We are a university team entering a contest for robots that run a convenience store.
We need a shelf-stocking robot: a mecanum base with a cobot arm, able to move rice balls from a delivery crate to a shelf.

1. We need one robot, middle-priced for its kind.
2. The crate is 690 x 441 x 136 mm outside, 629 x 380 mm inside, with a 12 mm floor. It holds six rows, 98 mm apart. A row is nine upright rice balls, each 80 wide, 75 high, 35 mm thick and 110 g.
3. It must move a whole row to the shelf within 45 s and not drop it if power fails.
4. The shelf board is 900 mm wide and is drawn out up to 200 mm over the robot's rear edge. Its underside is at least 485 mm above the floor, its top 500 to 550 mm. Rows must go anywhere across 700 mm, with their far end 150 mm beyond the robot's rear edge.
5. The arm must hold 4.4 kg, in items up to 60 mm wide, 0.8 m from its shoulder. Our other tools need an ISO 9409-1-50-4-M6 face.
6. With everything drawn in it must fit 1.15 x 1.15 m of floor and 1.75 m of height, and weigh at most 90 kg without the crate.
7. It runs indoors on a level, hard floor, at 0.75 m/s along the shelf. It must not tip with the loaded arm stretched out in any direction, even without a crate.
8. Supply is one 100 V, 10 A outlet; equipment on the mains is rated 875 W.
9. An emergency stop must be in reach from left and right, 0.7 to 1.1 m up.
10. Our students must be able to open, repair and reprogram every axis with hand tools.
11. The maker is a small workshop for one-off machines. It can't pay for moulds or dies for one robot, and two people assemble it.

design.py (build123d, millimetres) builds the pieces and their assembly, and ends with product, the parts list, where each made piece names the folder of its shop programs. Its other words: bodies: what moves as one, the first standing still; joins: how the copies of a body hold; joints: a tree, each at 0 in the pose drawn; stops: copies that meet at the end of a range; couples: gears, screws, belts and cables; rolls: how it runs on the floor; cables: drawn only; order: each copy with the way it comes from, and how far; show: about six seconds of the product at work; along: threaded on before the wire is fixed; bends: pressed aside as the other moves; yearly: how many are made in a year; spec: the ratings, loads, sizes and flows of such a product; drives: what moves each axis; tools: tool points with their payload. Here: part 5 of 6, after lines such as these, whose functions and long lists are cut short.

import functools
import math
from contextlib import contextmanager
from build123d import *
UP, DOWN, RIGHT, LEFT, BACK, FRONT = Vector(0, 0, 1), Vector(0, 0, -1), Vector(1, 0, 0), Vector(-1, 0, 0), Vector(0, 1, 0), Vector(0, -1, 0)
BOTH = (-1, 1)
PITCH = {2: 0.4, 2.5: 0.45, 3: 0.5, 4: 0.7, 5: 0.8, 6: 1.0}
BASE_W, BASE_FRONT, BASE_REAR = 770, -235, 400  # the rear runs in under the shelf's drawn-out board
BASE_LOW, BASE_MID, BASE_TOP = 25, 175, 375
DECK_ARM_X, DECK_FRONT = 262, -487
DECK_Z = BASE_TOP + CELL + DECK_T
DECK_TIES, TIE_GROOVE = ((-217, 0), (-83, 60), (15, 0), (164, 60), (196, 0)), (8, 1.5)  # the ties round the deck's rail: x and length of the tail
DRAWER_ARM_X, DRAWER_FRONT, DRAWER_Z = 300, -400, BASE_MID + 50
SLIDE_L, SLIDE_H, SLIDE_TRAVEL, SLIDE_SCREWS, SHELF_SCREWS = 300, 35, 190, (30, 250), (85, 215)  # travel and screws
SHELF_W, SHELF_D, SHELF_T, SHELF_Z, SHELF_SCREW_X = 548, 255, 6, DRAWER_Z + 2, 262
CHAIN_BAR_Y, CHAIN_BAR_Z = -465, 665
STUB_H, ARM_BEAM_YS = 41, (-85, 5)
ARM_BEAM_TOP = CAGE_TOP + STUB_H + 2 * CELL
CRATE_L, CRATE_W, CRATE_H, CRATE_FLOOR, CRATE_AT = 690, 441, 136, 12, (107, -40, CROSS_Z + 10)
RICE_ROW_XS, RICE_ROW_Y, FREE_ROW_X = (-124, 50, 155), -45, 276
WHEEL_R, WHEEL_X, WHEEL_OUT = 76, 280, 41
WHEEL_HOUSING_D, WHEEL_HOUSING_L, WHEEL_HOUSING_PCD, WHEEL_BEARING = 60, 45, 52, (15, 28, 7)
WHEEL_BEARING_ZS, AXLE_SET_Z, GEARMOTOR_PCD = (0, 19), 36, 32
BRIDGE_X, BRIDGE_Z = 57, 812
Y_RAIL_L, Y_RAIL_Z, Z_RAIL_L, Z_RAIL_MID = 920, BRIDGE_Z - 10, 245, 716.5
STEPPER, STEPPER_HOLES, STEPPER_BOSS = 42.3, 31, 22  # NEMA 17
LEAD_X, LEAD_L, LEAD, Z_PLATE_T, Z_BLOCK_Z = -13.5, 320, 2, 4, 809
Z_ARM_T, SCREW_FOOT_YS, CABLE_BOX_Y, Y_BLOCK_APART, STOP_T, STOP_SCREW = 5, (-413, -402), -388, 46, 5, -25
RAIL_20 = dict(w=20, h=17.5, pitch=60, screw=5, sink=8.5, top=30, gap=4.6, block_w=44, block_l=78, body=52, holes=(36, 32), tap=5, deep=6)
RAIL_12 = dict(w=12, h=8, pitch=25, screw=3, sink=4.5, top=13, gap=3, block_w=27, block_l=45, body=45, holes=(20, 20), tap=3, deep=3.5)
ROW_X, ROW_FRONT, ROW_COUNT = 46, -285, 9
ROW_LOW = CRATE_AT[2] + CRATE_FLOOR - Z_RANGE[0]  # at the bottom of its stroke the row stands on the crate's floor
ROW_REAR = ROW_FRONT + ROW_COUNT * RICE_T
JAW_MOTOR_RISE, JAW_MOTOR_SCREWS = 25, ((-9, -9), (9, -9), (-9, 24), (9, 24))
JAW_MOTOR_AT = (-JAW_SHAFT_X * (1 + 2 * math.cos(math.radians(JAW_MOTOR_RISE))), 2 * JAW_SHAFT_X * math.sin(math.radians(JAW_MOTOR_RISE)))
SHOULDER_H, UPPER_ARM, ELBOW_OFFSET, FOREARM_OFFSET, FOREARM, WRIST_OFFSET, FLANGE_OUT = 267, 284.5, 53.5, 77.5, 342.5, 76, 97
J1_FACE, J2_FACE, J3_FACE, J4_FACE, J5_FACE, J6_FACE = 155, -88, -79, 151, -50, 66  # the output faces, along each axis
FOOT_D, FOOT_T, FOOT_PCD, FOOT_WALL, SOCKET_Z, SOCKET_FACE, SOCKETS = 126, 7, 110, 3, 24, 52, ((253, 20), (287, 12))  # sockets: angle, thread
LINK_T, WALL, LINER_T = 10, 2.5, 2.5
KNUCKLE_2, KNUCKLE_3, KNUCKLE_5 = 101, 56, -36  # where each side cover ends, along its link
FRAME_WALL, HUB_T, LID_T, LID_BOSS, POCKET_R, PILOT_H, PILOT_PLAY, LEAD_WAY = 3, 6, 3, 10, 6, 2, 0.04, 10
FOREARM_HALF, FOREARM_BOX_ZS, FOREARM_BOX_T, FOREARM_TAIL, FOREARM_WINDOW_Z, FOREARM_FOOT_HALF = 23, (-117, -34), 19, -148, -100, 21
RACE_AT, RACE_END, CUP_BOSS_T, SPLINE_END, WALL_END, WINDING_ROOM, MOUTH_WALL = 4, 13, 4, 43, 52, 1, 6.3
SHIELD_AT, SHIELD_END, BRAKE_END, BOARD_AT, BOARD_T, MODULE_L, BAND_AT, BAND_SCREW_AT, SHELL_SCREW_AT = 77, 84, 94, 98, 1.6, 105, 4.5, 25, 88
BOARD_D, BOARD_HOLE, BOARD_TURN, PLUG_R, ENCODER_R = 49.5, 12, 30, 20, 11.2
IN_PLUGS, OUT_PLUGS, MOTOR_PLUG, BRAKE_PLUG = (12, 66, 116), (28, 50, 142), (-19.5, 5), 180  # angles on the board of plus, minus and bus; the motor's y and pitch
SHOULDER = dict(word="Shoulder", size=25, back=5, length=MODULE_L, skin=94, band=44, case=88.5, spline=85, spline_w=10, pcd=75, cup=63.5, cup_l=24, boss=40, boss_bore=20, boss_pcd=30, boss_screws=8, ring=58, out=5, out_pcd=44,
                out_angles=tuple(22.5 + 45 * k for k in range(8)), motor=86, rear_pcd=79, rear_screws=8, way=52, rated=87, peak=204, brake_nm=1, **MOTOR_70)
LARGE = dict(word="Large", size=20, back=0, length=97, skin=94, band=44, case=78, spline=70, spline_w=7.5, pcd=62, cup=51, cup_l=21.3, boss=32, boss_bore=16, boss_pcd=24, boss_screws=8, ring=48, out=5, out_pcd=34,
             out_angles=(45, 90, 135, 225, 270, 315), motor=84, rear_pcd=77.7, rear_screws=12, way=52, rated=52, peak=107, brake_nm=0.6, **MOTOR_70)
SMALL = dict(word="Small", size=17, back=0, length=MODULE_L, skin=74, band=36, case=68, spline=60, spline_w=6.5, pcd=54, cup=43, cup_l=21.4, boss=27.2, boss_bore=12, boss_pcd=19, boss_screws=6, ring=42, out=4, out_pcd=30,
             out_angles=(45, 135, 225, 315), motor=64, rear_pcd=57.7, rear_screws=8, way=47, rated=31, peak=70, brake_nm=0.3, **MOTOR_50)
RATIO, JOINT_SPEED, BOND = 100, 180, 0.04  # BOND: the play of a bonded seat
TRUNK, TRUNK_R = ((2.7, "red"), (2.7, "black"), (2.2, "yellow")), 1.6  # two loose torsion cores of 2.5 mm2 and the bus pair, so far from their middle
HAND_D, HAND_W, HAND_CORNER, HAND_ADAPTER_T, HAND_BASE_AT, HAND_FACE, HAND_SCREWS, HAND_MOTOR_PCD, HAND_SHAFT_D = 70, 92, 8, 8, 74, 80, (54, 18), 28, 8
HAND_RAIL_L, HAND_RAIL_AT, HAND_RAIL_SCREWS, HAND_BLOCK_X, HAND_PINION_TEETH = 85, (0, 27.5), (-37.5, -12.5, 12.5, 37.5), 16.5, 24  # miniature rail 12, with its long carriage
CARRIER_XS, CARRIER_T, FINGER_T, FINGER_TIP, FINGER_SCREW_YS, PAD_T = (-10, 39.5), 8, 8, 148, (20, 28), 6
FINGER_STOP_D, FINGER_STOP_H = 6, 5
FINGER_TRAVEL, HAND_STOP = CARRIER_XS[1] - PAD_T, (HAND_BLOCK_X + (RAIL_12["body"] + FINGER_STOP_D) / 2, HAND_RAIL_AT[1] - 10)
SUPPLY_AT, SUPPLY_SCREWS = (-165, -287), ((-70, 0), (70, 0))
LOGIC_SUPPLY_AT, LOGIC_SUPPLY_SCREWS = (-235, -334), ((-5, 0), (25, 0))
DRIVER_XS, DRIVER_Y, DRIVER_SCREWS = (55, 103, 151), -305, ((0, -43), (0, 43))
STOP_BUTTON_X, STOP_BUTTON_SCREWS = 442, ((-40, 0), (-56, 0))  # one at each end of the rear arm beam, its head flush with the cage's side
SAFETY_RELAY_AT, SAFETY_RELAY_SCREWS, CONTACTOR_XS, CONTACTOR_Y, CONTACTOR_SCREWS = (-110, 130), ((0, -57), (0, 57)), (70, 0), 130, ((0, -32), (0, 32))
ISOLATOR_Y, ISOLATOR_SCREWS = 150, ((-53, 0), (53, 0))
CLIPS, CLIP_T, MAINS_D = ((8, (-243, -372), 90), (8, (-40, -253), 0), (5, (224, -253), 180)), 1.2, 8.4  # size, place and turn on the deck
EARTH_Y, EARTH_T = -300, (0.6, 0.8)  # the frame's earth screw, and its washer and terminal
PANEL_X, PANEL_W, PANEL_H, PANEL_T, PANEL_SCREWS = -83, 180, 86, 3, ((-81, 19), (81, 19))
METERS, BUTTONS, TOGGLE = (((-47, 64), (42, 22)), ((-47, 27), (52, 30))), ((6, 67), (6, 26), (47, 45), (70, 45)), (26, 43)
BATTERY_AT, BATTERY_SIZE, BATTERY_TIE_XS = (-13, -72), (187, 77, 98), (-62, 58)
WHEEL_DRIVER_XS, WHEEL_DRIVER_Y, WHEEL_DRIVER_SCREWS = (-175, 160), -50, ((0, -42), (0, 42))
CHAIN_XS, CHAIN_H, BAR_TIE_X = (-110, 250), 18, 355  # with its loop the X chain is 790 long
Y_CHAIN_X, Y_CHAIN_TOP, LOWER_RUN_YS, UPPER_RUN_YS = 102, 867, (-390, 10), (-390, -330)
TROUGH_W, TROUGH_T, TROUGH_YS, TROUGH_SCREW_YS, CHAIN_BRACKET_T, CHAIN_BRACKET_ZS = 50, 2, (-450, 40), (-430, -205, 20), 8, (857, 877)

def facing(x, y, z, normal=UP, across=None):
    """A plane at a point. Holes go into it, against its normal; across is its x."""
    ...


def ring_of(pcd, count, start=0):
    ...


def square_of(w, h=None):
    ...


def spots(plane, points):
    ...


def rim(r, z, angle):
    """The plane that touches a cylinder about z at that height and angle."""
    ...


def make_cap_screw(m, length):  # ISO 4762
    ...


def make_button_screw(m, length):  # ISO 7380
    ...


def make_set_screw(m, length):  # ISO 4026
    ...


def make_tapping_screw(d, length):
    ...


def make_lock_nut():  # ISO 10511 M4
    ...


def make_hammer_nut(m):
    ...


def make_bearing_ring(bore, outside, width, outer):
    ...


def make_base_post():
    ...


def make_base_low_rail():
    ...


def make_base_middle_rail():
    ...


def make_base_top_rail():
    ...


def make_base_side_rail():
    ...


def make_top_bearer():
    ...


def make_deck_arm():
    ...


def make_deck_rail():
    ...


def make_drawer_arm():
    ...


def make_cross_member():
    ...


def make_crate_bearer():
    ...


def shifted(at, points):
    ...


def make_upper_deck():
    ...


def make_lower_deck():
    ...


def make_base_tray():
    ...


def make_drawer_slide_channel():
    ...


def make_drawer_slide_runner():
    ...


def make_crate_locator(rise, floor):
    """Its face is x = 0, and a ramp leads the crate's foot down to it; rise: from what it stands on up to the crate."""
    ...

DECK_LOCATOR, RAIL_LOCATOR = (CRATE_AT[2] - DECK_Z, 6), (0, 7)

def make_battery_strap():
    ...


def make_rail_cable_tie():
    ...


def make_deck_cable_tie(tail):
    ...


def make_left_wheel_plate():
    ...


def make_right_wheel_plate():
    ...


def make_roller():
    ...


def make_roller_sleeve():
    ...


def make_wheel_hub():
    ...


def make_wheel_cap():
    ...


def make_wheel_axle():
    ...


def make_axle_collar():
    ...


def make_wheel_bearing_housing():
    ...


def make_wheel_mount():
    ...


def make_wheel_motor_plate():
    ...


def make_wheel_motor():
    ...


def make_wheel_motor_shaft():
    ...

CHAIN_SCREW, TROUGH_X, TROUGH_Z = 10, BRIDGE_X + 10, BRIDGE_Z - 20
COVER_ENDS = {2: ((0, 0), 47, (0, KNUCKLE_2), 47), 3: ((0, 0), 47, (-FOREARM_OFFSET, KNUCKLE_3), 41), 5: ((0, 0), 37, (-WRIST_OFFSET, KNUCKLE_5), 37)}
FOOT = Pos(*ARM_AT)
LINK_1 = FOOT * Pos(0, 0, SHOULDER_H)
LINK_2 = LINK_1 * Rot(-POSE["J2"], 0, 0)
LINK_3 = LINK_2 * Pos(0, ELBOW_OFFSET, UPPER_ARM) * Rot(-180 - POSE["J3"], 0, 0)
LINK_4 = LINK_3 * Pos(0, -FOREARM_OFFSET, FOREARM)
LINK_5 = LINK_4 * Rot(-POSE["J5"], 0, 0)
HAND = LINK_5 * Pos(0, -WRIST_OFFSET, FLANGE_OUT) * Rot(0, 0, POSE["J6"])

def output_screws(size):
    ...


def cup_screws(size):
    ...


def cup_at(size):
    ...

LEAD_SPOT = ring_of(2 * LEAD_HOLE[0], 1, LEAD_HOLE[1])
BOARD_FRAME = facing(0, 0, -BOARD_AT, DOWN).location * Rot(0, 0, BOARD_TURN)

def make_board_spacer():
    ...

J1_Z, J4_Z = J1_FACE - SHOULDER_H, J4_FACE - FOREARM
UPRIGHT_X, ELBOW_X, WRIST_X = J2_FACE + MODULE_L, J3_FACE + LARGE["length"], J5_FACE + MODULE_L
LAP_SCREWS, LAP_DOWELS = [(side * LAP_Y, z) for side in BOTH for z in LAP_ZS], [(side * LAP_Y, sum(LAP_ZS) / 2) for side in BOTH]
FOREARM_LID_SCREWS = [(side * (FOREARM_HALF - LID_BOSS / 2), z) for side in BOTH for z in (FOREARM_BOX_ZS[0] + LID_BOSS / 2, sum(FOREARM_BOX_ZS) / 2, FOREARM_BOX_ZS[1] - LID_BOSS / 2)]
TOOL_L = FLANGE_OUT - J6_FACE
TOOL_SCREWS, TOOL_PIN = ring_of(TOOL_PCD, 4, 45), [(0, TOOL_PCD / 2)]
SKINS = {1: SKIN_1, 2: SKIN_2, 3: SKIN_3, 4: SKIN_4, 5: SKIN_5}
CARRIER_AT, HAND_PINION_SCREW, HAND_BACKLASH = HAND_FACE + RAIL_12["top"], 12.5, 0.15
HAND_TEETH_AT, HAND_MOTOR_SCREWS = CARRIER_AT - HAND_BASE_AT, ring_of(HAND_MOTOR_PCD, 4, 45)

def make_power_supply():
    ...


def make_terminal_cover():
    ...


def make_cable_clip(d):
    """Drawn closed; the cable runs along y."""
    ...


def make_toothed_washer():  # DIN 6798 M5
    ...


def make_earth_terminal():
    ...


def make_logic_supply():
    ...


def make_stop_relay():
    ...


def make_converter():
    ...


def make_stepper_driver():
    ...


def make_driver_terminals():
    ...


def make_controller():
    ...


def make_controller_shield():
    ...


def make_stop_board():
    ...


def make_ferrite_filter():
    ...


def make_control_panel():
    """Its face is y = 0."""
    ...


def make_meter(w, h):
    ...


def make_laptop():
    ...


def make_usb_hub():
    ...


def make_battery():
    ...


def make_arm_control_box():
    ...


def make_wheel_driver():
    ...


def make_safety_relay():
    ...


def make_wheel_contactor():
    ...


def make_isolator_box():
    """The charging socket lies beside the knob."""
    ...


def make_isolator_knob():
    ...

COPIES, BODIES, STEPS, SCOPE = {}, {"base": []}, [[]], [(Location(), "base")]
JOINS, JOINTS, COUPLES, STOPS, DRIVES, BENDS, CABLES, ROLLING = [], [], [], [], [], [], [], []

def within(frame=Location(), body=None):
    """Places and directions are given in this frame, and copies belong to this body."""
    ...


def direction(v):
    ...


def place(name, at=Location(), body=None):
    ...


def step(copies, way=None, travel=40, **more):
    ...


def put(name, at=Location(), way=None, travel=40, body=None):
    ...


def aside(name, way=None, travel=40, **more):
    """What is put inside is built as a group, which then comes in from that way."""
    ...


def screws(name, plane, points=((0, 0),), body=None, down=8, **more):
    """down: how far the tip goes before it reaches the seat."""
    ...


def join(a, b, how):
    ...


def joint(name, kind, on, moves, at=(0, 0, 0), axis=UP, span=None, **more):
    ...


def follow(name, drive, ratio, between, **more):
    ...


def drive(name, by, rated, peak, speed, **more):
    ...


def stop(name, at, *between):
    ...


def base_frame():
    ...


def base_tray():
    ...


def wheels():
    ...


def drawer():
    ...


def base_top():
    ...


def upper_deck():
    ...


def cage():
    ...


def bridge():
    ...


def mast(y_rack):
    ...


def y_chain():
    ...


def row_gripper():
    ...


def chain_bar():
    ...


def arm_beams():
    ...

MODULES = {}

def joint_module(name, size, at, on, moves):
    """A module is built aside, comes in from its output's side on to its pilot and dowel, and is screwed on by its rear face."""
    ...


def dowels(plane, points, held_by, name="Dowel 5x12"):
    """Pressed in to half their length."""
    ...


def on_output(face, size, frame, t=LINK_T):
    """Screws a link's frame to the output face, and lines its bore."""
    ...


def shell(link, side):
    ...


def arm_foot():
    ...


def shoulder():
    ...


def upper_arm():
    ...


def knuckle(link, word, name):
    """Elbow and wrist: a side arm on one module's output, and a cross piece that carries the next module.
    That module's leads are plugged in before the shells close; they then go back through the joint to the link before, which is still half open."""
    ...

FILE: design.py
def forearm():
    with aside("forearm", UP):
        foot = put("Forearm foot")
        dowels(Plane.YZ.offset(WRIST_X), LAP_DOWELS, foot)
        put("Forearm", way=RIGHT)
        screws("Cap screw M4x18", Plane.YZ.offset(WRIST_X + LINK_T), LAP_SCREWS)
    on_output(facing(0, 0, J4_Z), SMALL, foot)
    joint_module("J5", SMALL, facing(J5_FACE, 0, 0, LEFT, UP), "link 4", "link 5")
    put("Forearm lid", way=RIGHT)
    screws("Countersunk screw M4x10", Plane.YZ.offset(WRIST_X + FOREARM_BOX_T + LID_T), FOREARM_LID_SCREWS)
    shell(4, -1)


def hand():
    put("Tool flange", Pos(0, 0, -TOOL_L), UP)
    screws("Cap screw M4x16", facing(0, 0, LINK_T - TOOL_L), output_screws(SMALL), down=30)
    with aside("hand adapter", UP):
        adapter = put("Hand adapter")
        dowels(facing(0, 0, 0, DOWN, LEFT), TOOL_PIN, adapter, "Dowel 6x12")
        join(put("Cable bush", Pos(0, 0, HAND_ADAPTER_T - LINK_T), UP, 12), adapter, "press")
    screws("Cap screw M6x16", facing(0, 0, HAND_ADAPTER_T), TOOL_SCREWS)
    put("Hand body", way=UP)
    screws("Cap screw M3x10", facing(0, 0, HAND_ADAPTER_T + 3), square_of(*HAND_SCREWS[::-1]), down=HAND_BASE_AT)
    face, sides = facing(0, 0, HAND_FACE), ((1, Rot(0, 0, 0)), (2, Rot(0, 0, 180)))
    with aside("hand drive", UP, 80):
        put("Hand base")
        motor = step([place("Hand motor", Pos(0, 0, HAND_BASE_AT) * Rot(0, 0, 45)), place("Hand motor shaft", Pos(0, 0, HAND_BASE_AT), "hand pinion")], DOWN)
        screws("Cap screw M3x10", face, HAND_MOTOR_SCREWS)
        with within(Pos(0, 0, HAND_BASE_AT), "hand pinion"):
            gear = put("Hand pinion", way=UP, travel=20)
            screws("Set screw M4x5", rim(0.4 * (HAND_SHAFT_D - 0.02) + 5, HAND_PINION_SCREW, 0))
    screws("Tapping screw 2.9x13", face, square_of(*HAND_SCREWS))
    carriers, pads = [], []
    for k, turn in sides:
        with within(turn):
            _, slider = step([place("Finger rail", Pos(*HAND_RAIL_AT, HAND_FACE)), place("Finger block", Pos(HAND_BLOCK_X, HAND_RAIL_AT[1], HAND_FACE), f"finger {k}")], UP)
            seat, holes = face.offset(RAIL_12["h"] - RAIL_12["sink"]), shifted(HAND_RAIL_AT, [(x, 0) for x in HAND_RAIL_SCREWS])
            screws("Cap screw M3x8", seat, holes[:2])
            screws("Cap screw M3x8", seat, holes[2:], aside={slider: direction(LEFT * FINGER_TRAVEL)})  # the carriage is slid off these two holes
            end = put("Finger stop", Pos(*HAND_STOP, HAND_FACE), UP)
            screws("Cap screw M3x10", face.offset(FINGER_STOP_H), [HAND_STOP])
            with within(body=f"finger {k}"):
                carriers.append(put("Finger carrier", way=UP))
                screws("Cap screw M3x8", facing(HAND_BLOCK_X, HAND_RAIL_AT[1], CARRIER_AT + CARRIER_T - 2.5), square_of(*RAIL_12["holes"]))
                finger = put("Finger", way=RIGHT)
                screws("Cap screw M4x14", Plane.YZ.offset(CARRIER_XS[1] + FINGER_T), [(y, CARRIER_AT + CARRIER_T / 2) for y in FINGER_SCREW_YS])
                pads.append(put("Finger pad", way=LEFT, travel=10))
            join(pads[-1], finger, "glue")
            joint(f"finger {k}", "slide", "link 6", f"finger {k}", (HAND_BLOCK_X, HAND_RAIL_AT[1], HAND_FACE + 4), LEFT, (0, FINGER_TRAVEL))
            stop(f"finger {k}", 0, slider, end)
    stop("finger 1", FINGER_TRAVEL, *pads)
    joint("hand pinion", "hinge", "link 6", "hand pinion", (0, 0, HAND_BASE_AT))
    follow("hand pinion", "finger 1", math.degrees(2 / HAND_PINION_TEETH), [gear, carriers[0]])
    follow("finger 2", "hand pinion", math.radians(HAND_PINION_TEETH / 2), [carriers[1], gear])
    drive("finger 1", motor, 160, 200, 38)  # 2 N m on a pinion of radius 12, shared by the two fingers: 80 N of grip, which at a friction of 0.6 holds 96 N, twice the rated load


def arm():
    for frame, body, build, *words in ((FOOT, "base", arm_foot), (LINK_1, "link 1", shoulder), (LINK_2, "link 2", upper_arm), (LINK_3, "link 3", knuckle, 3, "Elbow", "J4"), (LINK_2, "link 2", shell, 2, -1),
                                       (LINK_4, "link 4", forearm), (LINK_5, "link 5", knuckle, 5, "Wrist", "J6"), (LINK_4, "link 4", shell, 4, 1), (HAND, "link 6", hand)):
        with within(frame, body):
            build(*words)


def crate_and_goods(supports):
    STEPS.append([])
    crate = put("Crate", Pos(*CRATE_AT))
    for row in step([place("Rice ball row", Pos(x, RICE_ROW_Y, CRATE_AT[2] + CRATE_FLOOR)) for x in RICE_ROW_XS], UP, CRATE_H):
        join(row, crate, "rests")
    steps = STEPS.pop()
    STEPS[-1] += [{"group": "crate", "steps": steps}, {"put": ["@crate"], "path": [[0, 0, 66], [0, 800, 0]]}]
    for support in supports:
        join(crate, support, "rests")
    at = (ROW_X, (ROW_FRONT + ROW_REAR) / 2, ROW_LOW)
    put("Rice ball row", Pos(*at), BACK, 380, "goods")
    joint("goods", "slide", "lift", "goods", at, BACK, (0, 380), loose=True)  # the row lies on the blades' lips, and leaves them downward when the jaws open


base_frame()
base_tray()
wheels()
drawer()
CRATE_SUPPORTS = base_top()
upper_deck()
cage()
mast(bridge())
y_chain()
row_gripper()
chain_bar()
arm_beams()
arm()
crate_and_goods(CRATE_SUPPORTS)


# ---------------------------------------------------------------- cables
def run(body, *points, frame=Location()):
    return [(body, (frame * Pos(*p)).position) for p in points]


def fixed(*points):
    return run("base", *points)


def cable(d, colour, *runs):
    """Through the points of its runs, one after the other; colour: one lead, or several that lie side by side."""
    bodies, at = zip(*(p for part in runs for p in part))
    legs = [b - a for a, b in zip(at, at[1:])]
    ways = [(a + b).normalized() for a, b in zip(legs[:1] + legs, legs + legs[-1:])]
    colours = colour.split(", ")
    for k, lead in enumerate(colours):
        shift = Vector(1, 1, 1) * (0.7 * d * (k - (len(colours) - 1) / 2))
        CABLES.append({"d": d, "finish": f"{lead} rubber", "through": [[body, [round(v, 2) for v in p + shift], [round(v, 3) for v in way]] for body, p, way in zip(bodies, at, ways)]})


def strand(path, k):
    """One of the trunk's three leads, beside their common path."""
    at, out, points = [p for _, p in path], Vector(1, 2, 3), []
    for (body, p), before, after in zip(path, at[:1] + at, at[1:] + at[-1:]):
        way = (after - before).normalized()
        out = (out - way * out.dot(way)).normalized()
        points.append((body, p + out.rotate(Axis((0, 0, 0), way), 120 * k) * TRUNK_R))
    return points


def from_plug(name, at, *rises):
    """From a plug on a joint's board, straight back by each of the rises."""
    _, motor, on, _ = MODULES[name]
    return run(on, *((*at, BOARD_T + rise) for rise in (0, *rises)), frame=motor * BOARD_FRAME)


def plug_at(angle, r=PLUG_R):
    return ring_of(2 * r, 1, angle)[0]


def arm_cables():
    """The trunk goes from board to board. Its leads have single plugs that pass the tubes, and lie loose for 300 mm or more, which takes up a turn each way."""
    links = {"J1": run("link 1", (1, 0, -94), (10, 0, -76), (26, 0, -66), (39, 0, -53), (43, 0, -30), frame=LINK_1),
             "J2": run("link 2", (-101, 0, 7), (-105, 0, 28), (-105, 0, 76), (-101, 0, 94), (-92, 0, KNUCKLE_2), (-60, 0, KNUCKLE_2), (6, 0, KNUCKLE_2), (20, 1, 106), (27, 5, 128), (31, 11, 160), (41, 18, 186), (48, 24, 205), (52, 36, 240), (53, 46, 262), frame=LINK_2),
             "J3": run("link 3", (-90, -5, 3), (-93, -28, 19), (-93, -60, 35), (-91, -72, 38), (-83, -FOREARM_OFFSET, 38), (-55, -FOREARM_OFFSET, 37), (-28, -FOREARM_OFFSET, 28), frame=LINK_3),
             "J4": run("link 4", (2, 0, -173), (13, 0, -159), (30, 0, -144), (44, 0, -130), (50, 0, -116), (57, 0, -101), (66, 0, -84), (69, 0, -55), (70, 0, -33), frame=LINK_4),
             "J5": run("link 5", (-61, -5, -2), (-64, -30, -16), (-64, -58, -40), (-62, -70, -46), (-54, -WRIST_OFFSET, -47), (-40, -WRIST_OFFSET, -48), (-25, -WRIST_OFFSET, -57), frame=LINK_5),
             "J6": run("link 6", (0, 0, -8), (0, 0, 6), (9, 0, 13), (22, 3, 18), (22, 13, 36), (0, 25, 46), (-22, 13, 40), (-27, 0, 30), (-18, 0, 22), frame=HAND)}
    for k, (d, colour) in enumerate(TRUNK):
        socket = FOOT * rim(SOCKET_FACE, SOCKET_Z, SOCKETS[k // 2][0]).location
        cable(d, colour, run("base", *((0, (-4, 4, 0)[k], z) for z in (-12, -22)), frame=socket), from_plug("J1", plug_at(IN_PLUGS[k]), 12, 24)[::-1])
        for name, after in zip(links, [*links][1:] + [None]):
            face, motor, on, moves = MODULES[name]
            path = run(on, (0, 0, -MODULE_L - 7), (0, 0, -MODULE_L), frame=motor) + run(moves, (0, 0, -RACE_END), (0, 0, 4), frame=face) + links[name]
            cable(d, colour, from_plug(name, plug_at(OUT_PLUGS[k]), 12), from_plug(name, plug_at(OUT_PLUGS[k], PLUG_R / 2), 21)[1:], strand(path, k), from_plug(after, plug_at(IN_PLUGS[k]), 12)[::-1] if after else [])
    for name, (_, motor, on, _) in MODULES.items():  # three phases of 1.5 mm2 through the board's notch to the motor's plug, and the brake's lead
        for k, (u, v) in enumerate(shifted(LEAD_SPOT[0], ring_of(2.3, 3))):
            cable(2, "blue", run(on, (u, v, WINDING_ROOM - SHIELD_AT), (u, v, -BRAKE_END), (u, v, -MODULE_L - 4 - 2 * k), frame=motor), from_plug(name, ((k - 1) * MOTOR_PLUG[1], MOTOR_PLUG[0]), 11 + 2 * k)[::-1])
        cable(1.5, "white", run(on, *((*plug_at(BRAKE_PLUG), z) for z in (BRAKE_END - BOARD_AT, 0)), frame=motor * BOARD_FRAME))
    for (angle, _), d, x, z in zip(SOCKETS, (9, 6), (-494, -485), (956, 965)):  # from the plugs to the control box
        seat = FOOT * rim(SOCKET_FACE, SOCKET_Z, angle).location
        cable(d, "black", run("base", (0, 0, 36), (0, 0, 48), frame=seat),
              fixed((-2 * d - 25, -165, z + 38), (-85, -138, z + 6), (-140, -116, z), (-165, -110.5, z), (-420, -110.5, z), (-470, -108, z - 18), (x + 22, -76, 865), (x, -65.5, 800), (x, -65.5, 490), (x + 2, -65.5, 462), (x + 34, -66, 420),
                    (-400, x + 460, 335), (-300, x + 580, 275), (-215, x + 740, 175), (-142, x + 800, 110)))


def sensor_cables():
    down = fixed((-472, -62, 850), (-474, -52, 780), (-474, -52, 520))
    cable(3.5, "black", fixed((-477.5, -85, 1000), (-466, -88, 1007), (-466, -110, 997), (-490, -118, 960), (-470, -100, 905)), down, fixed((-462, -90, 470), (-440, -145, 424), (-440, -174, 421.5)))
    cable(3.5, "black", fixed((-123, -110.5, 998), (-126, -99, 998), (-152, -100, 998), (-158, -111, 992), (-175, -109, 976), (-420, -109, 974), (-456, -112, 960), (-466, -95, 905)), down, fixed((-450, -90, 490), (-422, -140, 440), (-422, -174, 421.5)))
    cable(3.5, "black", fixed((477.5, -85, 1000), (466, -88, 1007), (466, -110, 997), (490, -118, 960), (474, -100, 905), (476, -70, 850), (484, -66, 800), (484, -64, 760), (484, -64, 570), (482, -75, 530), (470, -150, 460), (468, -240, 425), (455, -330, 350), (400, -400, 290),
                              (335, -400, 330), (290, -360, 330), (215, -330, 250)), run("drawer", (178, -330, 240)))
    cable(4, "black", fixed((-458, -180, 421), (-468, -192, 425), (-466, -225, 418), (-440, -250, 370), (-392, -256, 296), (-336, -246, 264), (-290, -180, 254), (-248, -180, 243)),
          run("drawer", (-226, -210, 237), (-224, -268, 237), (-206, -295, 240), (-178, -300, 240)))  # from the hub, with slack on the lower deck for the drawer's travel
    cable(6, "blue", run("drawer", (0, -396, 240)), fixed((-60, -425, 240), (-133, -428, 219), (-189, -425, 227), (-234, -425, 293), (-232, -420, 346), (-215, -330, 360), (-150, -130, 320), (-60, 120, 260), (-60, 210, 150), (-60, 243, 120)))
    cable(4, "grey", run("drawer", (178, -360, 240)), fixed((225, -380, 250), (200, -400, 290), (120, -440, 350), (98, -497, 375), (98, -497, 405), (98, -472, 413)))
    cable(4, "grey", run("drawer", (178, -200, 240), (198, -206, 240), (209, -228, 238), (212, -260, 237), (233, -279, 237), (253, -258, 238), (251, -225, 243)),
          fixed((230, -160, 255), (200, -100, 240), (172, -60, 120), (160, -80, 72)))  # to the wheel drivers, with a loop on the lower deck for the drawer's travel
    cable(4, "grey", fixed((150, -15, 58), (135, 2, 58), (-145, 2, 58), (-160, -15, 58)))
    y, z = ARM_BEAM_YS[1] + 42, ARM_BEAM_TOP - 30  # both channels of the stop buttons, in series, to the safety relay
    cable(5, "black", fixed((STOP_BUTTON_X - 30, y, z), (380, y - 4, z), (330, y - 19, z), (-330, y - 19, z), (-380, y - 4, z), (30 - STOP_BUTTON_X, y, z)))
    cable(5, "black", fixed((-STOP_BUTTON_X - 20, y + 22, z), (-470, y + 34, z - 14), (-474, y + 10, 915), (-476, 5, 860), (-488, -12, 800), (-488, -15, 720), (-488, -15, 490), (-470, -10, 440), (-400, 30, 340), (-230, 80, 220), (-127, 90, 165), (-127, 90, 134)))


def deck_cables():
    cable(MAINS_D, "black", fixed((-678, -463, 4.2), (-608, -372, 4.2), (-535, -290, 30), (-366, -400, 235), (-306, -398, 353), (-290, -378, 400), (-265, -372, 409.2), (-243, -372, 409.2), (-228, -372, 409.2), (-200, -369, 411), (-178, -350, 416), (-187, -333, 420)))
    cable(3, "green", fixed((-187, -333, 438), (-174, -345, 440), (-188, -361, 432), (-240, -360, 426), (-282, -356, 417), (-285, -342, 392), (-275.2, EARTH_Y - 17.8, BASE_TOP + 10)))  # the frame's earth
    cable(2.2, "brown, blue, green", fixed((-187, -333, 428), (-165, -324, 414), (-75, -324, 410), (-46, -302, 420), (-62, -288, 429)))
    cable(MAINS_D, "black", fixed((-62, -288, 418), (-46, -284, 415), (-40, -266, 409.2), (-40, -253, 409.2), (-40, -242, 409.2), (-40, -220, 394), (-40, -180, 340), (-40, -90, 315), (-35, 120, 250), (-30, 210, 150), (-30, 243, 120)))
    cable(2.2, "red, black", fixed((-62, -288, 484), (-38, -300, 478), (-40, -345, 455), (-80, -392, 440), (-170, -395, 448), (-208, -399, 448), (-218, -400, 437)))  # 24 V to the relay
    cable(2.2, "yellow, black", fixed((-238, -400, 438), (-242, -398, 450), (-252, -386, 458), (-225, -378, 455), (-160, -385, 425), (-20, -385, 412), (26, -395, 414), (37, -404, 414), (63, -426, 414), (76, -428, 416), (80, -385, 428), (42, -356, 484), (45, -338, 488), (46.5, -332, 478)))
    cable(2.2, "red, black", fixed((-62, -288, 462), (-52, -289, 462), (-45, -312, 470), (-70, -338, 488), (-112, -347, 492), (-124, -347, 482)))  # to the converter
    cable(2.2, "red, black", fixed((-88, -347, 482), (-60, -362, 490), (40, -365, 425), (145, -372, 424), (166, -383, 426), (172, -384, 416)))  # 6 V for the jaw motor
    cable(1.6, "red, black", fixed((-62, -288, 473), (-36, -296, 466), (-20, -345, 425), (30, -358, 414), (150, -360, 418), (174, -367, 426), (179.5, -369, 416)))  # 24 V to the stop board
    cable(1.6, "red, black", fixed((-187, -333, 452), (-168, -345, 458), (-160, -390, 430), (-20, -440, 410), (70, -455, 410), (91, -445, 420)))  # 5 V
    cable(1.6, "white, black", fixed((179.5, -406.5, 416), (174, -404, 428), (150, -384, 432), (60, -378, 412), (-20, -392, 412), (-120, -410, 412), (-195, -428, 446), (-212, -431, 447), (-218, -432, 437)))  # the relay's coil
    for x, (y, u) in zip(WHEEL_DRIVER_XS, ((-384, 232), (-395, 240))):  # each wheel driver's stop input
        cable(3, "black", fixed((216, y, 416), (225, y + 3, 429), (u + 5, -355, 423), (u + 3, -300, 410), (u, -245, 412), (u, -222, 392), (u - 8, -150, 325), (x + 40, -95, 170), (x + 16, -80, 72)))
    cable(5, "black", fixed((-92, 90, 134), (-92, 88, 170), (-20, 20, 290), (200, -150, 335), (224, -222, 388), (224, -241, 407.7), (224, -253, 407.7), (224, -265, 407.7), (220, -335, 414), (206, -362, 426), (203, -369, 416)))  # safety relay to stop board
    cable(3, "black", fixed((-110, 90, 134), (-110, 86, 175), (-70, -60, 320), (-16, -215, 385), (-14, -242, 408), (-14, -330, 408), (-18, -420, 420), (PANEL_X + BUTTONS[3][0], DECK_FRONT + 18, DECK_Z + BUTTONS[3][1])))  # its reset button
    cable(4, "black", fixed((-122, 170, 134), (-122, 178, 165), (-110, 215, 150), (-100, 243, 120)))  # the two stop channels of the arm
    for x in CONTACTOR_XS:
        cable(2.5, "black", fixed((-97, 170, 134), (-90, 176, 160), (x - 20, 180, 125), (x, 154, 95)))
    for x, next_x in zip(DRIVER_XS, DRIVER_XS[1:]):
        cable(2, "red, black", fixed((x - 8.5, -327, 476), (x + 2, -330, 500), (next_x - 20, -330, 500), (next_x - 8.5, -332, 476)))
    for k, (x, colours) in enumerate(zip(DRIVER_XS, ("orange, yellow, white", "blue, violet, white", "yellow, green, white"))):
        cable(1.3, colours, fixed((92 + 6 * k, -459, 430), (92 + 6 * k, -452, 465), (90 + 6 * k, -400, 498), (x - 6, -310, 512), (x - 8.5, -282, 476)))
        cable(4, "black", fixed((x - 8.5, -305, 476), (x + 6, -300, 498 + 5 * k), (200, -305, 488 - 6 * k), (235, -370, 450 - 5 * k), (300, -420, 422), (336, -436, 416 - 3 * k), (342 + 3 * k, -440, 400)))
    cable(1.3, "orange, white, red", fixed((126, -459, 430), (140, -440, 455), (185, -432, 462), (200, -457, 511), (172, -452.5, 647), (166, -453.5, 702), (132, -480, 712)))  # home switches and the jaw motor's pulse, against the bar's back and clear of the mast
    for (x, z), y in (*((at, 9) for at, _ in METERS), *((at, 18) for at in BUTTONS), (TOGGLE, 13)):
        cable(1.3, "red, white", fixed((PANEL_X + x, DECK_FRONT + y, DECK_Z + z), (PANEL_X + x + 6, -448, DECK_Z + z), (10, -425, 440 + z / 3), (75, -420, 452), (102, -421, 430)))
    plus, minus, stud = (BATTERY_AT[0] + 83, BATTERY_AT[1], 145), (BATTERY_AT[0] - 83, BATTERY_AT[1], 145), 116
    cable(4.5, "red", fixed(plus, (75, -60, 170), (200, 40, 250), (300, 80, 262), (330, 88, 240), (330, ISOLATOR_Y - 45, 232)))  # to the isolator, and from it through both contactors
    cable(3, "black", fixed(minus, (-90, -60, 172), (190, 50, 262), (300, 72, 270), (338, 82, 238), (338, ISOLATOR_Y - 45, 222)))  # the charging socket's minus
    cable(4.5, "red", fixed((322, ISOLATOR_Y - 45, 212), (322, 88, 200), (290, 90, 175), (120, 122, 150), (CONTACTOR_XS[0] + 12, CONTACTOR_Y, stud)))
    cable(4.5, "red", fixed((CONTACTOR_XS[0] - 12, CONTACTOR_Y, stud), (50, CONTACTOR_Y, 136), (20, CONTACTOR_Y, 136), (CONTACTOR_XS[1] + 12, CONTACTOR_Y, stud)))
    for side, x in zip(BOTH, WHEEL_DRIVER_XS):
        cable(3.5, "red", fixed((CONTACTOR_XS[1] - 12, CONTACTOR_Y, stud), (-14, 112, 140), (x - side * 40, 20, 120), (x + 8, -20, 70)))
        cable(3.5, "black", fixed(minus, (minus[0], -60, 162), (x - side * 40, -22, 150 if side > 0 else 110), (x - 8, -20, 70)))
        for y in (BASE_FRONT + 163, BASE_REAR - 163):
            cable(5, "black", fixed((x + side * 26, -25, 58), (side * 225, y - 25, 64), (side * (WHEEL_X - 19), y, WHEEL_R)))


def gantry_cables():
    for k in range(3):  # from the deck, up the front post and along the bar
        cable(6, "black", fixed((342 + 3 * k, -440, 400), (333, -445 + 6 * k, 345), (375, -445 + 6 * k, 287 + 6 * k), (434, -440, 305 + 8 * k), (471 - 3 * k, -440, 358), (475 - 2 * k, -450 + 7 * k, 440), (475, -450 + 7 * k, 630),
                                (462, -450, 684 + 7 * k), (410, -460, 692 + 4 * k), (BAR_TIE_X, -471 + 6 * k, 683.5), (310, -470 + 5 * k, 681), (CHAIN_XS[1] - 20, -470 + 5 * k, 684), (CHAIN_XS[0], -470 + 5 * k, 684)))
    cable(3, "red, black", fixed((172, -395, 416), (182, -402, 434), (265, -440, 430), (335, -470, 418), (338, -492, 395), (300, -496, 383), (255, -496, 402), (218, -470, 448), (204, -460, 511), (176, -452, 647), (170, -453.5, 700), (132, -480, 712)))
    cable(CHAIN_H, "black", fixed((CHAIN_XS[0], CHAIN_BAR_Y, 684), (-178, -467, 720), (-204, -470, 765)), run("bridge", (-183, -472, 810), (-126, -475, 828), (-62, -478, 817), (2, -484, 785), (50, -486, 774)))
    cable(12, "#9a8f9c", fixed((132, -480, 712), (69, -492, 687), (-9, -500, 658), (-73, -500, 664), (-137, -500, 707), (-188, -500, 752)),
          run("bridge", (-168, -500, 805), (-110, -500, 826), (-33, -502, 808), (17, -510, 765), (68, -521, 751), (100, -508, 786), (102, -470, 812)))
    low, high = TROUGH_Z + TROUGH_T + CHAIN_H / 2, Y_CHAIN_TOP + CHAIN_H / 2
    middle, r, y = (low + high) / 2, (high - low) / 2, LOWER_RUN_YS[0]
    loop = [(Y_CHAIN_X, y + u, middle + v) for u, v in ring_of(2 * r, 8, 90)[4::-1]]
    cable(CHAIN_H, "black", run("bridge", *loop[:3]), run("mast", *loop[3:]))
    cable(10, "black", run("bridge", (Y_CHAIN_X, LOWER_RUN_YS[1] + 6, low + 3), (Y_CHAIN_X, LOWER_RUN_YS[1] - 25, low + 2), (Y_CHAIN_X, y, low)))
    cable(10, "black", run("mast", (Y_CHAIN_X, y, high), (Y_CHAIN_X, UPPER_RUN_YS[1], high + 2), (92, -308, 884), (66, -312, 890), (42, -350, 886)))
    cable(10, "#a9adbb", run("bridge", (102, -470, 812), (120, -462, 775), (124, -420, 772), (123, -300, 795), (123, -140, 795), (123, -10, 738), (123, 45, 730), (120, 73, 741), (112, 84, 768), (105, 73, 795),
                             (Y_CHAIN_X, 45, low + 3), (Y_CHAIN_X, LOWER_RUN_YS[1] + 6, low + 3)))  # it turns up into the Y chain in a wide bow behind the trough
    cable(4, "yellow", run("bridge", (102, -470, 812), (92, -455, 880), (88, -440, 950), (72, -437.5, 966), (BRIDGE_X, -437.5, 956.5)))
    cable(4, "black", run("bridge", (Y_CHAIN_X, LOWER_RUN_YS[1] + 6, low + 3), (74, 80, 812), (71, 380, 812), (80, 420, 825), (88, 435, 880), (88, 440, 950), (72, 437.5, 966), (BRIDGE_X, 437.5, 956.5)))
    cable(2.5, "black", run("bridge", (102, -470, 812), (76, -460, 782), (42, -460, 781), (36, -460, 800), (38.8, -448.5, 811)))  # Y home
    cable(2.5, "black", fixed((450, -471.8, 891), (461, -464, 888), (472, -458, 865), (476, -455, 830), (476, -455, 700), (462, -450, 684)))  # X home
    cable(4, "brown", run("mast", (38, -350, 888), (20, -354, 890), (-4.5, -370, 888), (-4.5, -380, 878.5)))
    cable(4, "brown", run("mast", (38, -350, 888), (40, -355, 915), (10, -385, 938), (-12, -404, 935.5)))
    cable(2.5, "black", run("mast", (38, -350, 888), (37, -400, 890), (20, -410, 888), (-1, -416, 870), (-1.2, -425, 852)))  # Z home
    cable(4, "black", run("mast", (38, -350, 888), (20, -348, 890), (-10, -346, 890), (-33, -319, 886), (-38, -255, 860), (-38, -240, 827), (-38, -267, 810)),  # the gripper's loop lies along the Z arm, so that it passes the posts
          run("lift", (-37, -360, 856), (-36, -380, 851), (-36, CABLE_BOX_Y, 828), (-36, CABLE_BOX_Y, 792), (-36, -380, 776), (-34, -340, 765), (-34, -235, 765), (-24, -205, 764), (10, -190, 760), (28, -120, 756), (14, -20, 772), (ROW_X + JAW_MOTOR_AT[0], 15.3, 782)))


arm_cables()
sensor_cables()
deck_cables()
gantry_cables()


# ---------------------------------------------------------------- what each piece is
PIECES = {}
ALUMINIUM, PROFILE, WHITE = "aluminium 6061-T6", "aluminium 6063-T6", "#f1f1f4 paint"
STANDARDS = {"Cap screw": "ISO4762", "Wheel screw": "ISO4762", "Button screw": "ISO7380", "Countersunk screw": "ISO10642", "Set screw": "ISO4026", "Tapping screw": "TAPPING", "Lock nut": "ISO10511", "Dowel": "ISO2338", "Washer": "ISO7089", "Insert": "INSERT"}


def made(names, material, finish):
    for name in names.split(", "):
        PIECES[name] = {"folder": name.lower().replace(" ", "_"), "material": material, "finish": finish}


def bought(what, *parts, **more):
    """parts: name, material, finish, grams, and its threads if it has any."""
    for name, material, finish, grams, *threads in parts:
        PIECES[name] = {"bought": what, "material": material, "finish": finish, "grams": grams, **({"threads": sum(threads, [])} if threads else {}), **more}


def thread(d, plane, depth, points=((0, 0),), pitch=None, male=False):
    return [{"male": male, "d": d, "pitch": pitch or PITCH[d], "from": list(spot.position), "to": list(spot.position - plane.z_dir * depth)} for spot in spots(plane, points)]


def block_threads(size):
    return thread(size["tap"], facing(0, 0, size["top"]), size["deep"], square_of(*size["holes"]))


made("Base post, Base low rail, Base middle rail, Base top rail, Base side rail, Top bearer, Deck arm, Deck rail, Drawer arm, Cross member, Crate bearer, Lower side rail, Cage post, Front post, Upper side rail, "
     "Top beam, Beam stub, Arm beam, Bridge beam, Mast upright, Mast tie, Gripper spine, Chain trough, Jaw blade", PROFILE, "aluminium")
made("Chain bar", PROFILE, "black paint")
made("Upper deck, Lower deck", "plywood", "plywood")
made("Left wheel plate, Right wheel plate", "structural steel S355", "zinc steel")
made("Base tray, Arm plate, Wheel hub, Wheel cap, Axle collar, Wheel bearing housing, Wheel mount, Wheel motor plate, End stop, Y carriage plate, Z motor plate, Nut block, Screw foot, Z arm, Gripper spacer, Front jaw plate, "
     "Rear jaw plate, Jaw lever, Shoulder frame, Shoulder side arm, Shoulder side lid, Cross tube, Upper arm, Upper arm lid, Elbow side arm, Elbow side lid, Elbow cross piece, Forearm foot, Forearm, Forearm lid, "
     "Wrist side arm, Wrist side lid, Wrist cross piece, Tool flange, Hand adapter, Hand base, Finger carrier, Finger, Cable tube, Long cable tube", ALUMINIUM, "aluminium")
made("Wheel axle, Jaw shaft", "stainless steel 303", "stainless steel")
made("X rack, Y rack", "acetal (POM)", "#1d3fae plastic")
made("X pinion, Y pinion", "PETG", "#c81e28 plastic")
made("Shelf guide", "PETG", "#a8202a plastic")
made("Front camera housing, Side camera housing, Crate stop", "PETG", "#1f9a44 plastic")
made("Beam tie, Bridge bracket, X motor mount", "PETG", "white plastic")
made("Jaw gear, Hand pinion", "brass C360", "brass")
made("Chain anchor, Chain bracket, Cable box, Crate locator, Front crate locator", "PETG", "black plastic")
made("Control panel", "PETG", "#232a3a plastic")
made("Arm foot", ALUMINIUM, WHITE)
made("Socket plate", "PA12", "grey plastic")

made("Hand body, " + ", ".join(f"Link {link} {word} shell" for link in SKINS for word in ("front", "rear")) + ", " + ", ".join(f"Link {link} cover" for link in COVER_ENDS), "PA12", WHITE)
made(", ".join(f"Link {link} liner" for link in COVER_ENDS), "acetal (POM)", "#f1f1f4 plastic")
made("Finger pad", "rubber", "black rubber")
made("Drive board, Stop board", "FR4", "green")

for size, grams in ((SHOULDER, (215, 95, 140, 250, 225, 272, 113)), (LARGE, (130, 56, 84, 175, 165, 272, 113)), (SMALL, (75, 30, 45, 130, 115, 112, 49))):
    word, (spline_g, cup_g, cam_g, ring_g, race_g, stator_g, rotor_g) = size["word"], grams
    made(", ".join(f"{word} {part}" for part in ("gear housing", "motor housing", "end shield", "joint band")), ALUMINIUM, "aluminium")
    made(f"{word} rotor shaft", "aluminium 7075-T6", "aluminium")
    bought(f"strain wave reducer, high-torque hollow cup set {size['size']}, {RATIO} to 1, {size['rated']} N m, peak {size['peak']}", (f"{word} circular spline", "cast iron", "grey steel", spline_g),
           (f"{word} flexspline", "alloy steel", "bright steel", cup_g), (f"{word} wave generator", "bearing steel", "bright steel", cam_g))
    bought(f"sealed crossed roller output bearing for reducer size {size['size']}", (f"{word} outer race", "bearing steel", "ground steel", race_g),
           (f"{word} output ring", "bearing steel", "ground steel", ring_g, thread(size["out"], Plane.XY, 8, output_screws(size)), thread(5, facing(0, 0, -cup_at(size), DOWN), 7, cup_screws(size))))
    bought(f"frameless torque motor {size['stator']} x {size['stack']}, bore {size['rotor']}, 24 V, {size['motor_nm']} N m", (f"{word} stator", "laminated steel and copper", "copper", stator_g), (f"{word} rotor", "steel with neodymium magnets", "nickel", rotor_g))
    bought(f"spring-applied friction brake 48 x 10, {size['brake_nm']} N m, 24 V 6 W, bore 16", (f"{word} brake magnet", "steel", "zinc steel", 85), (f"{word} brake disc", "steel with friction linings", "grey steel", 16))
bought("two-track nonius magnet ring 30 x 16 x 2, 32 pole pairs, on a steel back", ("Motor encoder ring", "bonded ferrite on steel", "black", 6))
bought("two-track nonius magnet ring 30 x 10 x 2, 32 pole pairs, on a steel hub", ("Output encoder ring", "bonded ferrite on steel", "black", 8))
bought("shaft seal 17 x 26 x 3", ("Shaft seal", "rubber NBR", "black rubber", 2))
bought("V-ring seal for a 10 mm shaft", ("V-ring", "rubber NBR", "black rubber", 0.3))
bought("silicone sleeve grommet 6.3 x 4.6 x 7", ("Lead bush", "silicone", "white rubber", 0.1))
bought("push-in rubber grommet for an 18 mm hole", ("Cable bush", "rubber EPDM", "black rubber", 1.5))
bought("short push-in rubber grommet for an 18 mm hole", ("Short cable bush", "rubber EPDM", "black rubber", 0.8))
bought("push-in rubber grommet for a 10 mm hole", ("Lead grommet", "rubber EPDM", "black rubber", 0.4))
bought("thermal pad 15 x 6 x 4.25, soft insulating silicone, 6 W/mK, self-adhesive", ("Thermal pad", "silicone", "grey rubber", 1.3))
bought("spacer 6 x 3.2 x 4", ("Board spacer", "aluminium", "aluminium", 0.2))
bought(f"stop sleeve {FINGER_STOP_D} x 3.2 x {FINGER_STOP_H}", ("Finger stop", "aluminium", "aluminium", 0.3))
for word, (_, d), poles in zip(("Power", "Signal"), SOCKETS, ("3 poles of 25 A", "4 poles of 4 A")):
    bought(f"keyed circular panel socket M{d}, {poles}", (f"{word} socket", "zinc", "nickel", d, thread(d, Plane.XY, 12, pitch=1, male=True), thread(d, facing(0, 0, 10), 8, pitch=1, male=True)))
    bought(f"panel nut M{d} x 1", (f"{word} socket nut", "brass", "nickel", 3, thread(d, Plane.XY, 3, pitch=1)))
    bought(f"keyed circular cable plug M{d}, {poles}", (f"{word} plug", "zinc", "nickel", 1.5 * d, thread(d, facing(0, 0, 10), 7, pitch=1)))

bought("mecanum roller 18 x 46, polyurethane on a plain bush, with its sleeve", ("Roller", "polyurethane", "#8b8d8c plastic", 10), ("Roller sleeve", "steel", "bright steel", 5))
bought("short planetary gear motor 42 x 119 with encoder, 24 V, 110 rpm, 2.7 N m", ("Wheel motor", "steel", "zinc steel", 700, thread(4, Plane.XY, 8, ring_of(GEARMOTOR_PCD, 4))), ("Wheel motor shaft", "steel C45", "steel", 12))
bought("flat brushless planetary gear motor 36 mm, 24 V, 30 rpm, 2 N m, with brake, encoder and bus driver", ("Hand motor", "steel", "zinc steel", 240, thread(3, Plane.XY, 6, ring_of(HAND_MOTOR_PCD, 4))), ("Hand motor shaft", "steel C45", "steel", 13))
bought("NEMA 17 stepper motor 42 x 40, D shaft 5, 1.5 A, 0.42 N m", ("Stepper caps", "aluminium", "aluminium", 130, thread(3, Plane.XY, 5.5, square_of(STEPPER_HOLES))), ("Stepper stack", "laminated steel", "black paint", 140), ("Stepper shaft", "steel", "steel", 10))
bought("NEMA 17 lead screw stepper motor 42 x 40, Tr8 x 2, 320 long, 1.5 A", ("Screw stepper caps", "aluminium", "aluminium", 130, thread(3, Plane.XY, 5.5, square_of(STEPPER_HOLES))), ("Screw stepper stack", "laminated steel", "black paint", 140),
       ("Lead screw", "stainless steel 304", "rolled steel", 105, thread(8, facing(0, 0, LEAD_L), LEAD_L - 3, pitch=LEAD, male=True)))
bought("flanged nut Tr8 x 2", ("Lead nut", "brass", "brass", 14, thread(8, facing(0, 0, 3.5), 15, pitch=LEAD)))
bought("self-locking worm gear motor 46 x 32, 6 V, 20 rpm, 0.8 N m, with encoder and servo driver", ("Jaw motor", "zinc and steel", "zinc steel", 160, thread(3, Plane.XY, 6, JAW_MOTOR_SCREWS)), ("Jaw motor shaft", "steel C45", "steel", 6))
bought("profile rail and carriage 20, 1000 long", ("X rail", "bearing steel", "ground steel", 2210), ("X block", "bearing steel", "blackened steel", 280, block_threads(RAIL_20)), ("X block end caps", "acetal", "#12805a plastic", 22))
for axis, length in (("Y", Y_RAIL_L), ("Z", Z_RAIL_L)):
    bought(f"miniature profile rail and carriage 12, long, {length} long", (f"{axis} rail", "bearing steel", "ground steel", round(0.65 * length)), (f"{axis} block", "bearing steel", "ground steel", 54, block_threads(RAIL_12)))
bought(f"miniature profile rail and carriage 12, long, {HAND_RAIL_L} long", ("Finger rail", "bearing steel", "ground steel", 55), ("Finger block", "bearing steel", "ground steel", 54, block_threads(RAIL_12)))
bought("ball drawer slide 35 x 300 with shelf lugs and a hold-in detent of 15 N", ("Drawer slide channel", "steel", "zinc steel", 170),
       ("Drawer slide runner", "steel", "zinc steel", 130, thread(4, facing(0, 0, 2), 4, [(SHELF_SCREW_X - DRAWER_ARM_X + 10, y) for y in SHELF_SCREWS])))
bought("lever microswitch 20 x 10 x 6.4 with solder tags, 5 A", ("Home switch", "PBT", "black plastic", 2), ("Home switch lever", "stainless spring steel", "stainless steel", 0.2))
PIECES["Home switch lever"]["flexible"] = True
bought("die-cast corner bracket 28 x 28 for slot 6", ("Corner bracket", "aluminium", "aluminium", 11))
for m in (3, 5):
    bought(f"hammer nut M{m} for slot 6", (f"Hammer nut M{m}", "steel", "zinc steel", 0.8, thread(m, Plane.XY, 3.1)))
for name, (start, end) in (("Drag chain", CHAIN_XS), ("Y chain lower run", LOWER_RUN_YS), ("Y chain upper run", UPPER_RUN_YS)):
    bought(f"drag chain 18 x 20, {(end - start) // 20} links", (name, "PA6", "black plastic", round(0.3 * (end - start))))
for name, length in (("Battery strap", 500), ("Beam cable tie", 250), ("Post cable tie", 200), ("Rail cable tie", 150), ("Deck cable tie", 100), ("Long deck cable tie", 160)):
    bought(f"cable tie 4.8 x {length}", (name, "PA6", "white plastic", length / 160), flexible=True)
bought("USB camera module 38 x 38, 5 V", ("Camera", "FR4", "black plastic", 18))
bought("enclosed power supply 100 V to 24 V, 14.6 A, 350 W, fused, with terminal cover", ("Power supply", "aluminium", "aluminium", 800, thread(4, -Plane.XY, 6, SUPPLY_SCREWS)), ("Terminal cover", "PC", "clear", 4))
for d in (5, 8):
    bought(f"nylon P-clip {d} mm, 10 wide, M4, black", (f"Cable clip {d}", "PA6", "black plastic", d / 10))
bought("toothed lock washer DIN 6798 M5", ("Toothed washer", "spring steel", "zinc steel", 0.2))
bought("crimp ring lug for M5 and 2.5 mm2", ("Earth terminal", "copper", "tin", 0.85))
bought("enclosed power supply 100 V to 5 V, 5 A, 25 W, fused, with finger-safe terminals", ("Logic supply", "aluminium", "zinc steel", 200, thread(4, -Plane.XY, 6, LOGIC_SUPPLY_SCREWS)))
bought("power relay 30 A, coil 24 V", ("Stop relay", "PA6", "black plastic", 90))
bought("step-down converter 24 V to 6 V, 5 A", ("Converter", "FR4", "#27394a plastic", 70))
bought("stepper driver 9 to 42 V, 4 A", ("Stepper driver", "aluminium", "black paint", 180), ("Driver terminals", "PA6", "#2f7a45 plastic", 20))
bought("microcontroller board with CNC shield, 5 V", ("Controller", "FR4", "#2b2f36 plastic", 30), ("Controller shield", "FR4", "#a02a2a plastic", 25))
bought("clip-on ferrite filter", ("Ferrite filter", "ferrite", "black plastic", 45))
bought("panel voltmeter 0 to 30 V", ("Voltmeter", "ABS", "#141a33 plastic", 15))
bought("panel counter 5 V", ("Counter", "ABS", "black plastic", 22))
for name, what, finish in (("Lit push button", "lit panel push button 12 mm, 5 V", "#6672d8 plastic"), ("Push button", "panel push button 12 mm", "stainless steel")):
    bought(what, (name, "stainless steel", finish, 9, thread(12, Plane.XY, 12, pitch=0.75, male=True)))
bought("miniature toggle switch", ("Toggle switch", "brass", "nickel", 5, thread(6, facing(0, 0, 8), 8, pitch=0.75, male=True)))
for name, d in (("Button nut", 12), ("Toggle nut", 6)):
    bought(f"panel nut M{d} x 0.75", (name, "brass", "nickel", d / 8, thread(d, facing(0, 0, 2), 2, pitch=0.75)))
bought("slim emergency stop station, latching, two break contacts, 24 V 3 A", ("Stop button box", "PC", "yellow plastic", 120), ("Stop button", "PC", "red plastic", 40))
bought("safety relay 24 V, two channels, monitored reset, three instant and two delayed contacts, with mounting foot", ("Safety relay", "PA6", "yellow plastic", 380))
bought("DC contactor 50 A, coil 24 V, with mirror contact", ("Wheel contactor", "PA6", "black plastic", 190))
bought("battery isolator 50 A in a box, with a fused charging socket", ("Isolator box", "PC", "black plastic", 150), ("Isolator knob", "PC", "red plastic", 15))
bought("laptop computer, 15 inch, with its battery", ("Laptop", "ABS", "black plastic", 2200))
bought("USB hub, four ports", ("USB hub", "ABS", "black plastic", 40))
bought("lithium iron phosphate battery 24 V 10 Ah with protection board and fuse", ("Battery", "ABS", "black plastic", 2400))
bought("arm control box, 100 V in, 24 V 500 W out, fused, with brake chopper and two-channel stop input", ("Arm control box", "steel", "dark grey paint", 3500))
bought("two-channel motor driver 24 V, 2 x 15 A, with encoder and stop inputs", ("Wheel driver", "aluminium", "black paint", 110))
bought("stacking crate 690 x 441 x 136", ("Crate", "PP", "#1f4fd8 plastic", 1900), prop=True)
bought("nine wrapped rice balls", ("Rice ball row", "rice", "#9a9aa0 plastic", 990), prop=True)
# Machine screws without a lock nut are set with medium thread locker; the reducers' housings close on flange sealant.
for name in COPIES:
    kind, _, size = name.rpartition(" ")
    if kind in STANDARDS:
        PIECES[name] = {"bought": f"{STANDARDS[kind]} {size}", "finish": {"Cap screw": "blackened steel", "Set screw": "blackened steel", "Insert": "brass"}.get(kind, "stainless steel")}
        if name == "Countersunk screw M4x10":  # the lids take class 10.9
            PIECES[name]["finish"] = "blackened steel"
    elif name.startswith("Bearing"):
        PIECES[name] = {"bought": f"BEARING {name.split()[1]}"}
        if name.startswith("Bearing 6803"):  # the rotors' bearings are pressed on both rings, so they take the larger radial clearance
            PIECES[name]["clearance"] = "C3"


def copies(name, piece):
    return [at * piece for at in COPIES[name]]


if __name__ == "__main__":
    assembly = Compound(children=[
        *copies("Base low rail", make_base_low_rail()),  # Base low rail
        *copies("Base post", make_base_post()),  # Base post
        *copies("Base middle rail", make_base_middle_rail()),  # Base middle rail
        *copies("Cap screw M5x45", make_cap_screw(5, 45)),  # Cap screw M5x45
        *copies("Base side rail", make_base_side_rail()),  # Base side rail
        *copies("Cap screw M5x25", make_cap_screw(5, 25)),  # Cap screw M5x25
        *copies("Hammer nut M5", make_hammer_nut(5)),  # Hammer nut M5
        *copies("Base tray", make_base_tray()),  # Base tray
        *copies("Cap screw M5x10", make_cap_screw(5, 10)),  # Cap screw M5x10
        *copies("Battery", make_battery()),  # Battery
        *copies("Battery strap", make_battery_strap()),  # Battery strap
        *copies("Arm control box", make_arm_control_box()),  # Arm control box
        *copies("Cap screw M4x6", make_cap_screw(4, 6)),  # Cap screw M4x6
        *copies("Safety relay", make_safety_relay()),  # Safety relay
        *copies("Wheel contactor", make_wheel_contactor()),  # Wheel contactor
        *copies("Wheel driver", make_wheel_driver()),  # Wheel driver
        *copies("Wheel bearing housing", make_wheel_bearing_housing()),  # Wheel bearing housing
        *copies("Bearing 6902 inner ring", make_bearing_ring(*WHEEL_BEARING, False)),  # Bearing 6902 inner ring
        *copies("Bearing 6902 outer ring", make_bearing_ring(*WHEEL_BEARING, True)),  # Bearing 6902 outer ring
        *copies("Wheel mount", make_wheel_mount()),  # Wheel mount
        *copies("Wheel axle", make_wheel_axle()),  # Wheel axle
        *copies("Axle collar", make_axle_collar()),  # Axle collar
        *copies("Wheel motor plate", make_wheel_motor_plate()),  # Wheel motor plate
        *copies("Wheel motor", make_wheel_motor()),  # Wheel motor
        *copies("Wheel motor shaft", make_wheel_motor_shaft()),  # Wheel motor shaft
        *copies("Cap screw M4x10", make_cap_screw(4, 10)),  # Cap screw M4x10
        *copies("Cap screw M4x55", make_cap_screw(4, 55)),  # Cap screw M4x55
        *copies("Set screw M4x8", make_set_screw(4, 8)),  # Set screw M4x8
        *copies("Wheel hub", make_wheel_hub()),  # Wheel hub
        *copies("Right wheel plate", make_right_wheel_plate()),  # Right wheel plate
        *copies("Wheel cap", make_wheel_cap()),  # Wheel cap
        *copies("Roller", make_roller()),  # Roller
        *copies("Roller sleeve", make_roller_sleeve()),  # Roller sleeve
        *copies("Wheel screw M4x60", make_cap_screw(4, 60)),  # Wheel screw M4x60
        *copies("Lock nut M4", make_lock_nut()),  # Lock nut M4
        *copies("Wheel screw M5x65", make_cap_screw(5, 65)),  # Wheel screw M5x65
        *copies("Left wheel plate", make_left_wheel_plate()),  # Left wheel plate
        *copies("Drawer arm", make_drawer_arm()),  # Drawer arm
        *copies("Cap screw M5x35", make_cap_screw(5, 35)),  # Cap screw M5x35
        *copies("Drawer slide channel", make_drawer_slide_channel()),  # Drawer slide channel
        *copies("Drawer slide runner", make_drawer_slide_runner()),  # Drawer slide runner
        *copies("Button screw M5x6", make_button_screw(5, 6)),  # Button screw M5x6
        *copies("Isolator box", make_isolator_box()),  # Isolator box
        *copies("Isolator knob", make_isolator_knob()),  # Isolator knob
        *copies("Cap screw M5x8", make_cap_screw(5, 8)),  # Cap screw M5x8
        *copies("Lower deck", make_lower_deck()),  # Lower deck
        *copies("Laptop", make_laptop()),  # Laptop
        *copies("Base top rail", make_base_top_rail()),  # Base top rail
        *copies("Top bearer", make_top_bearer()),  # Top bearer
        *copies("Cap screw M5x18", make_cap_screw(5, 18)),  # Cap screw M5x18
        *copies("Deck arm", make_deck_arm()),  # Deck arm
        *copies("Deck rail", make_deck_rail()),  # Deck rail
        *copies("Deck cable tie", make_deck_cable_tie(DECK_TIES[0][1])),  # Deck cable tie
        *copies("Long deck cable tie", make_deck_cable_tie(DECK_TIES[1][1])),  # Long deck cable tie
        *copies("Toothed washer", make_toothed_washer()),  # Toothed washer
        *copies("Earth terminal", make_earth_terminal()),  # Earth terminal
        *copies("Cross member", make_cross_member()),  # Cross member
        *copies("Crate bearer", make_crate_bearer()),  # Crate bearer
        *copies("Crate locator", make_crate_locator(*RAIL_LOCATOR)),  # Crate locator
        *copies("Cap screw M5x12", make_cap_screw(5, 12)),  # Cap screw M5x12
        *copies("USB hub", make_usb_hub()),  # USB hub
        *copies("Rail cable tie", make_rail_cable_tie()),  # Rail cable tie
        *copies("Upper deck", make_upper_deck()),  # Upper deck
        *copies("Power supply", make_power_supply()),  # Power supply
        *copies("Terminal cover", make_terminal_cover()),  # Terminal cover
        *copies("Cap screw M4x14", make_cap_screw(4, 14)),  # Cap screw M4x14
        *copies("Logic supply", make_logic_supply()),  # Logic supply
        *copies("Cable clip 8", make_cable_clip(8)),  # Cable clip 8
        *copies("Cap screw M4x18", make_cap_screw(4, 18)),  # Cap screw M4x18
        *copies("Cable clip 5", make_cable_clip(5)),  # Cable clip 5
        *copies("Cap screw M5x14", make_cap_screw(5, 14)),  # Cap screw M5x14
        *copies("Front crate locator", make_crate_locator(*DECK_LOCATOR)),  # Front crate locator
        *copies("Cap screw M5x20", make_cap_screw(5, 20)),  # Cap screw M5x20
        *copies("Stop relay", make_stop_relay()),  # Stop relay
        *copies("Tapping screw 2.9x9.5", make_tapping_screw(2.9, 9.5)),  # Tapping screw 2.9x9.5
        *copies("Converter", make_converter()),  # Converter
        *copies("Controller", make_controller()),  # Controller
        *copies("Controller shield", make_controller_shield()),  # Controller shield
        *copies("Tapping screw 2.9x13", make_tapping_screw(2.9, 13)),  # Tapping screw 2.9x13
        *copies("Stepper driver", make_stepper_driver()),  # Stepper driver
        *copies("Driver terminals", make_driver_terminals()),  # Driver terminals
        *copies("Board spacer", make_board_spacer()),  # Board spacer
        *copies("Stop board", make_stop_board()),  # Stop board
        *copies("Ferrite filter", make_ferrite_filter()),  # Ferrite filter
        *copies("Control panel", make_control_panel()),  # Control panel
        *copies("Voltmeter", make_meter(*METERS[0][1])),  # Voltmeter
        *copies("Counter", make_meter(*METERS[1][1])),  # Counter
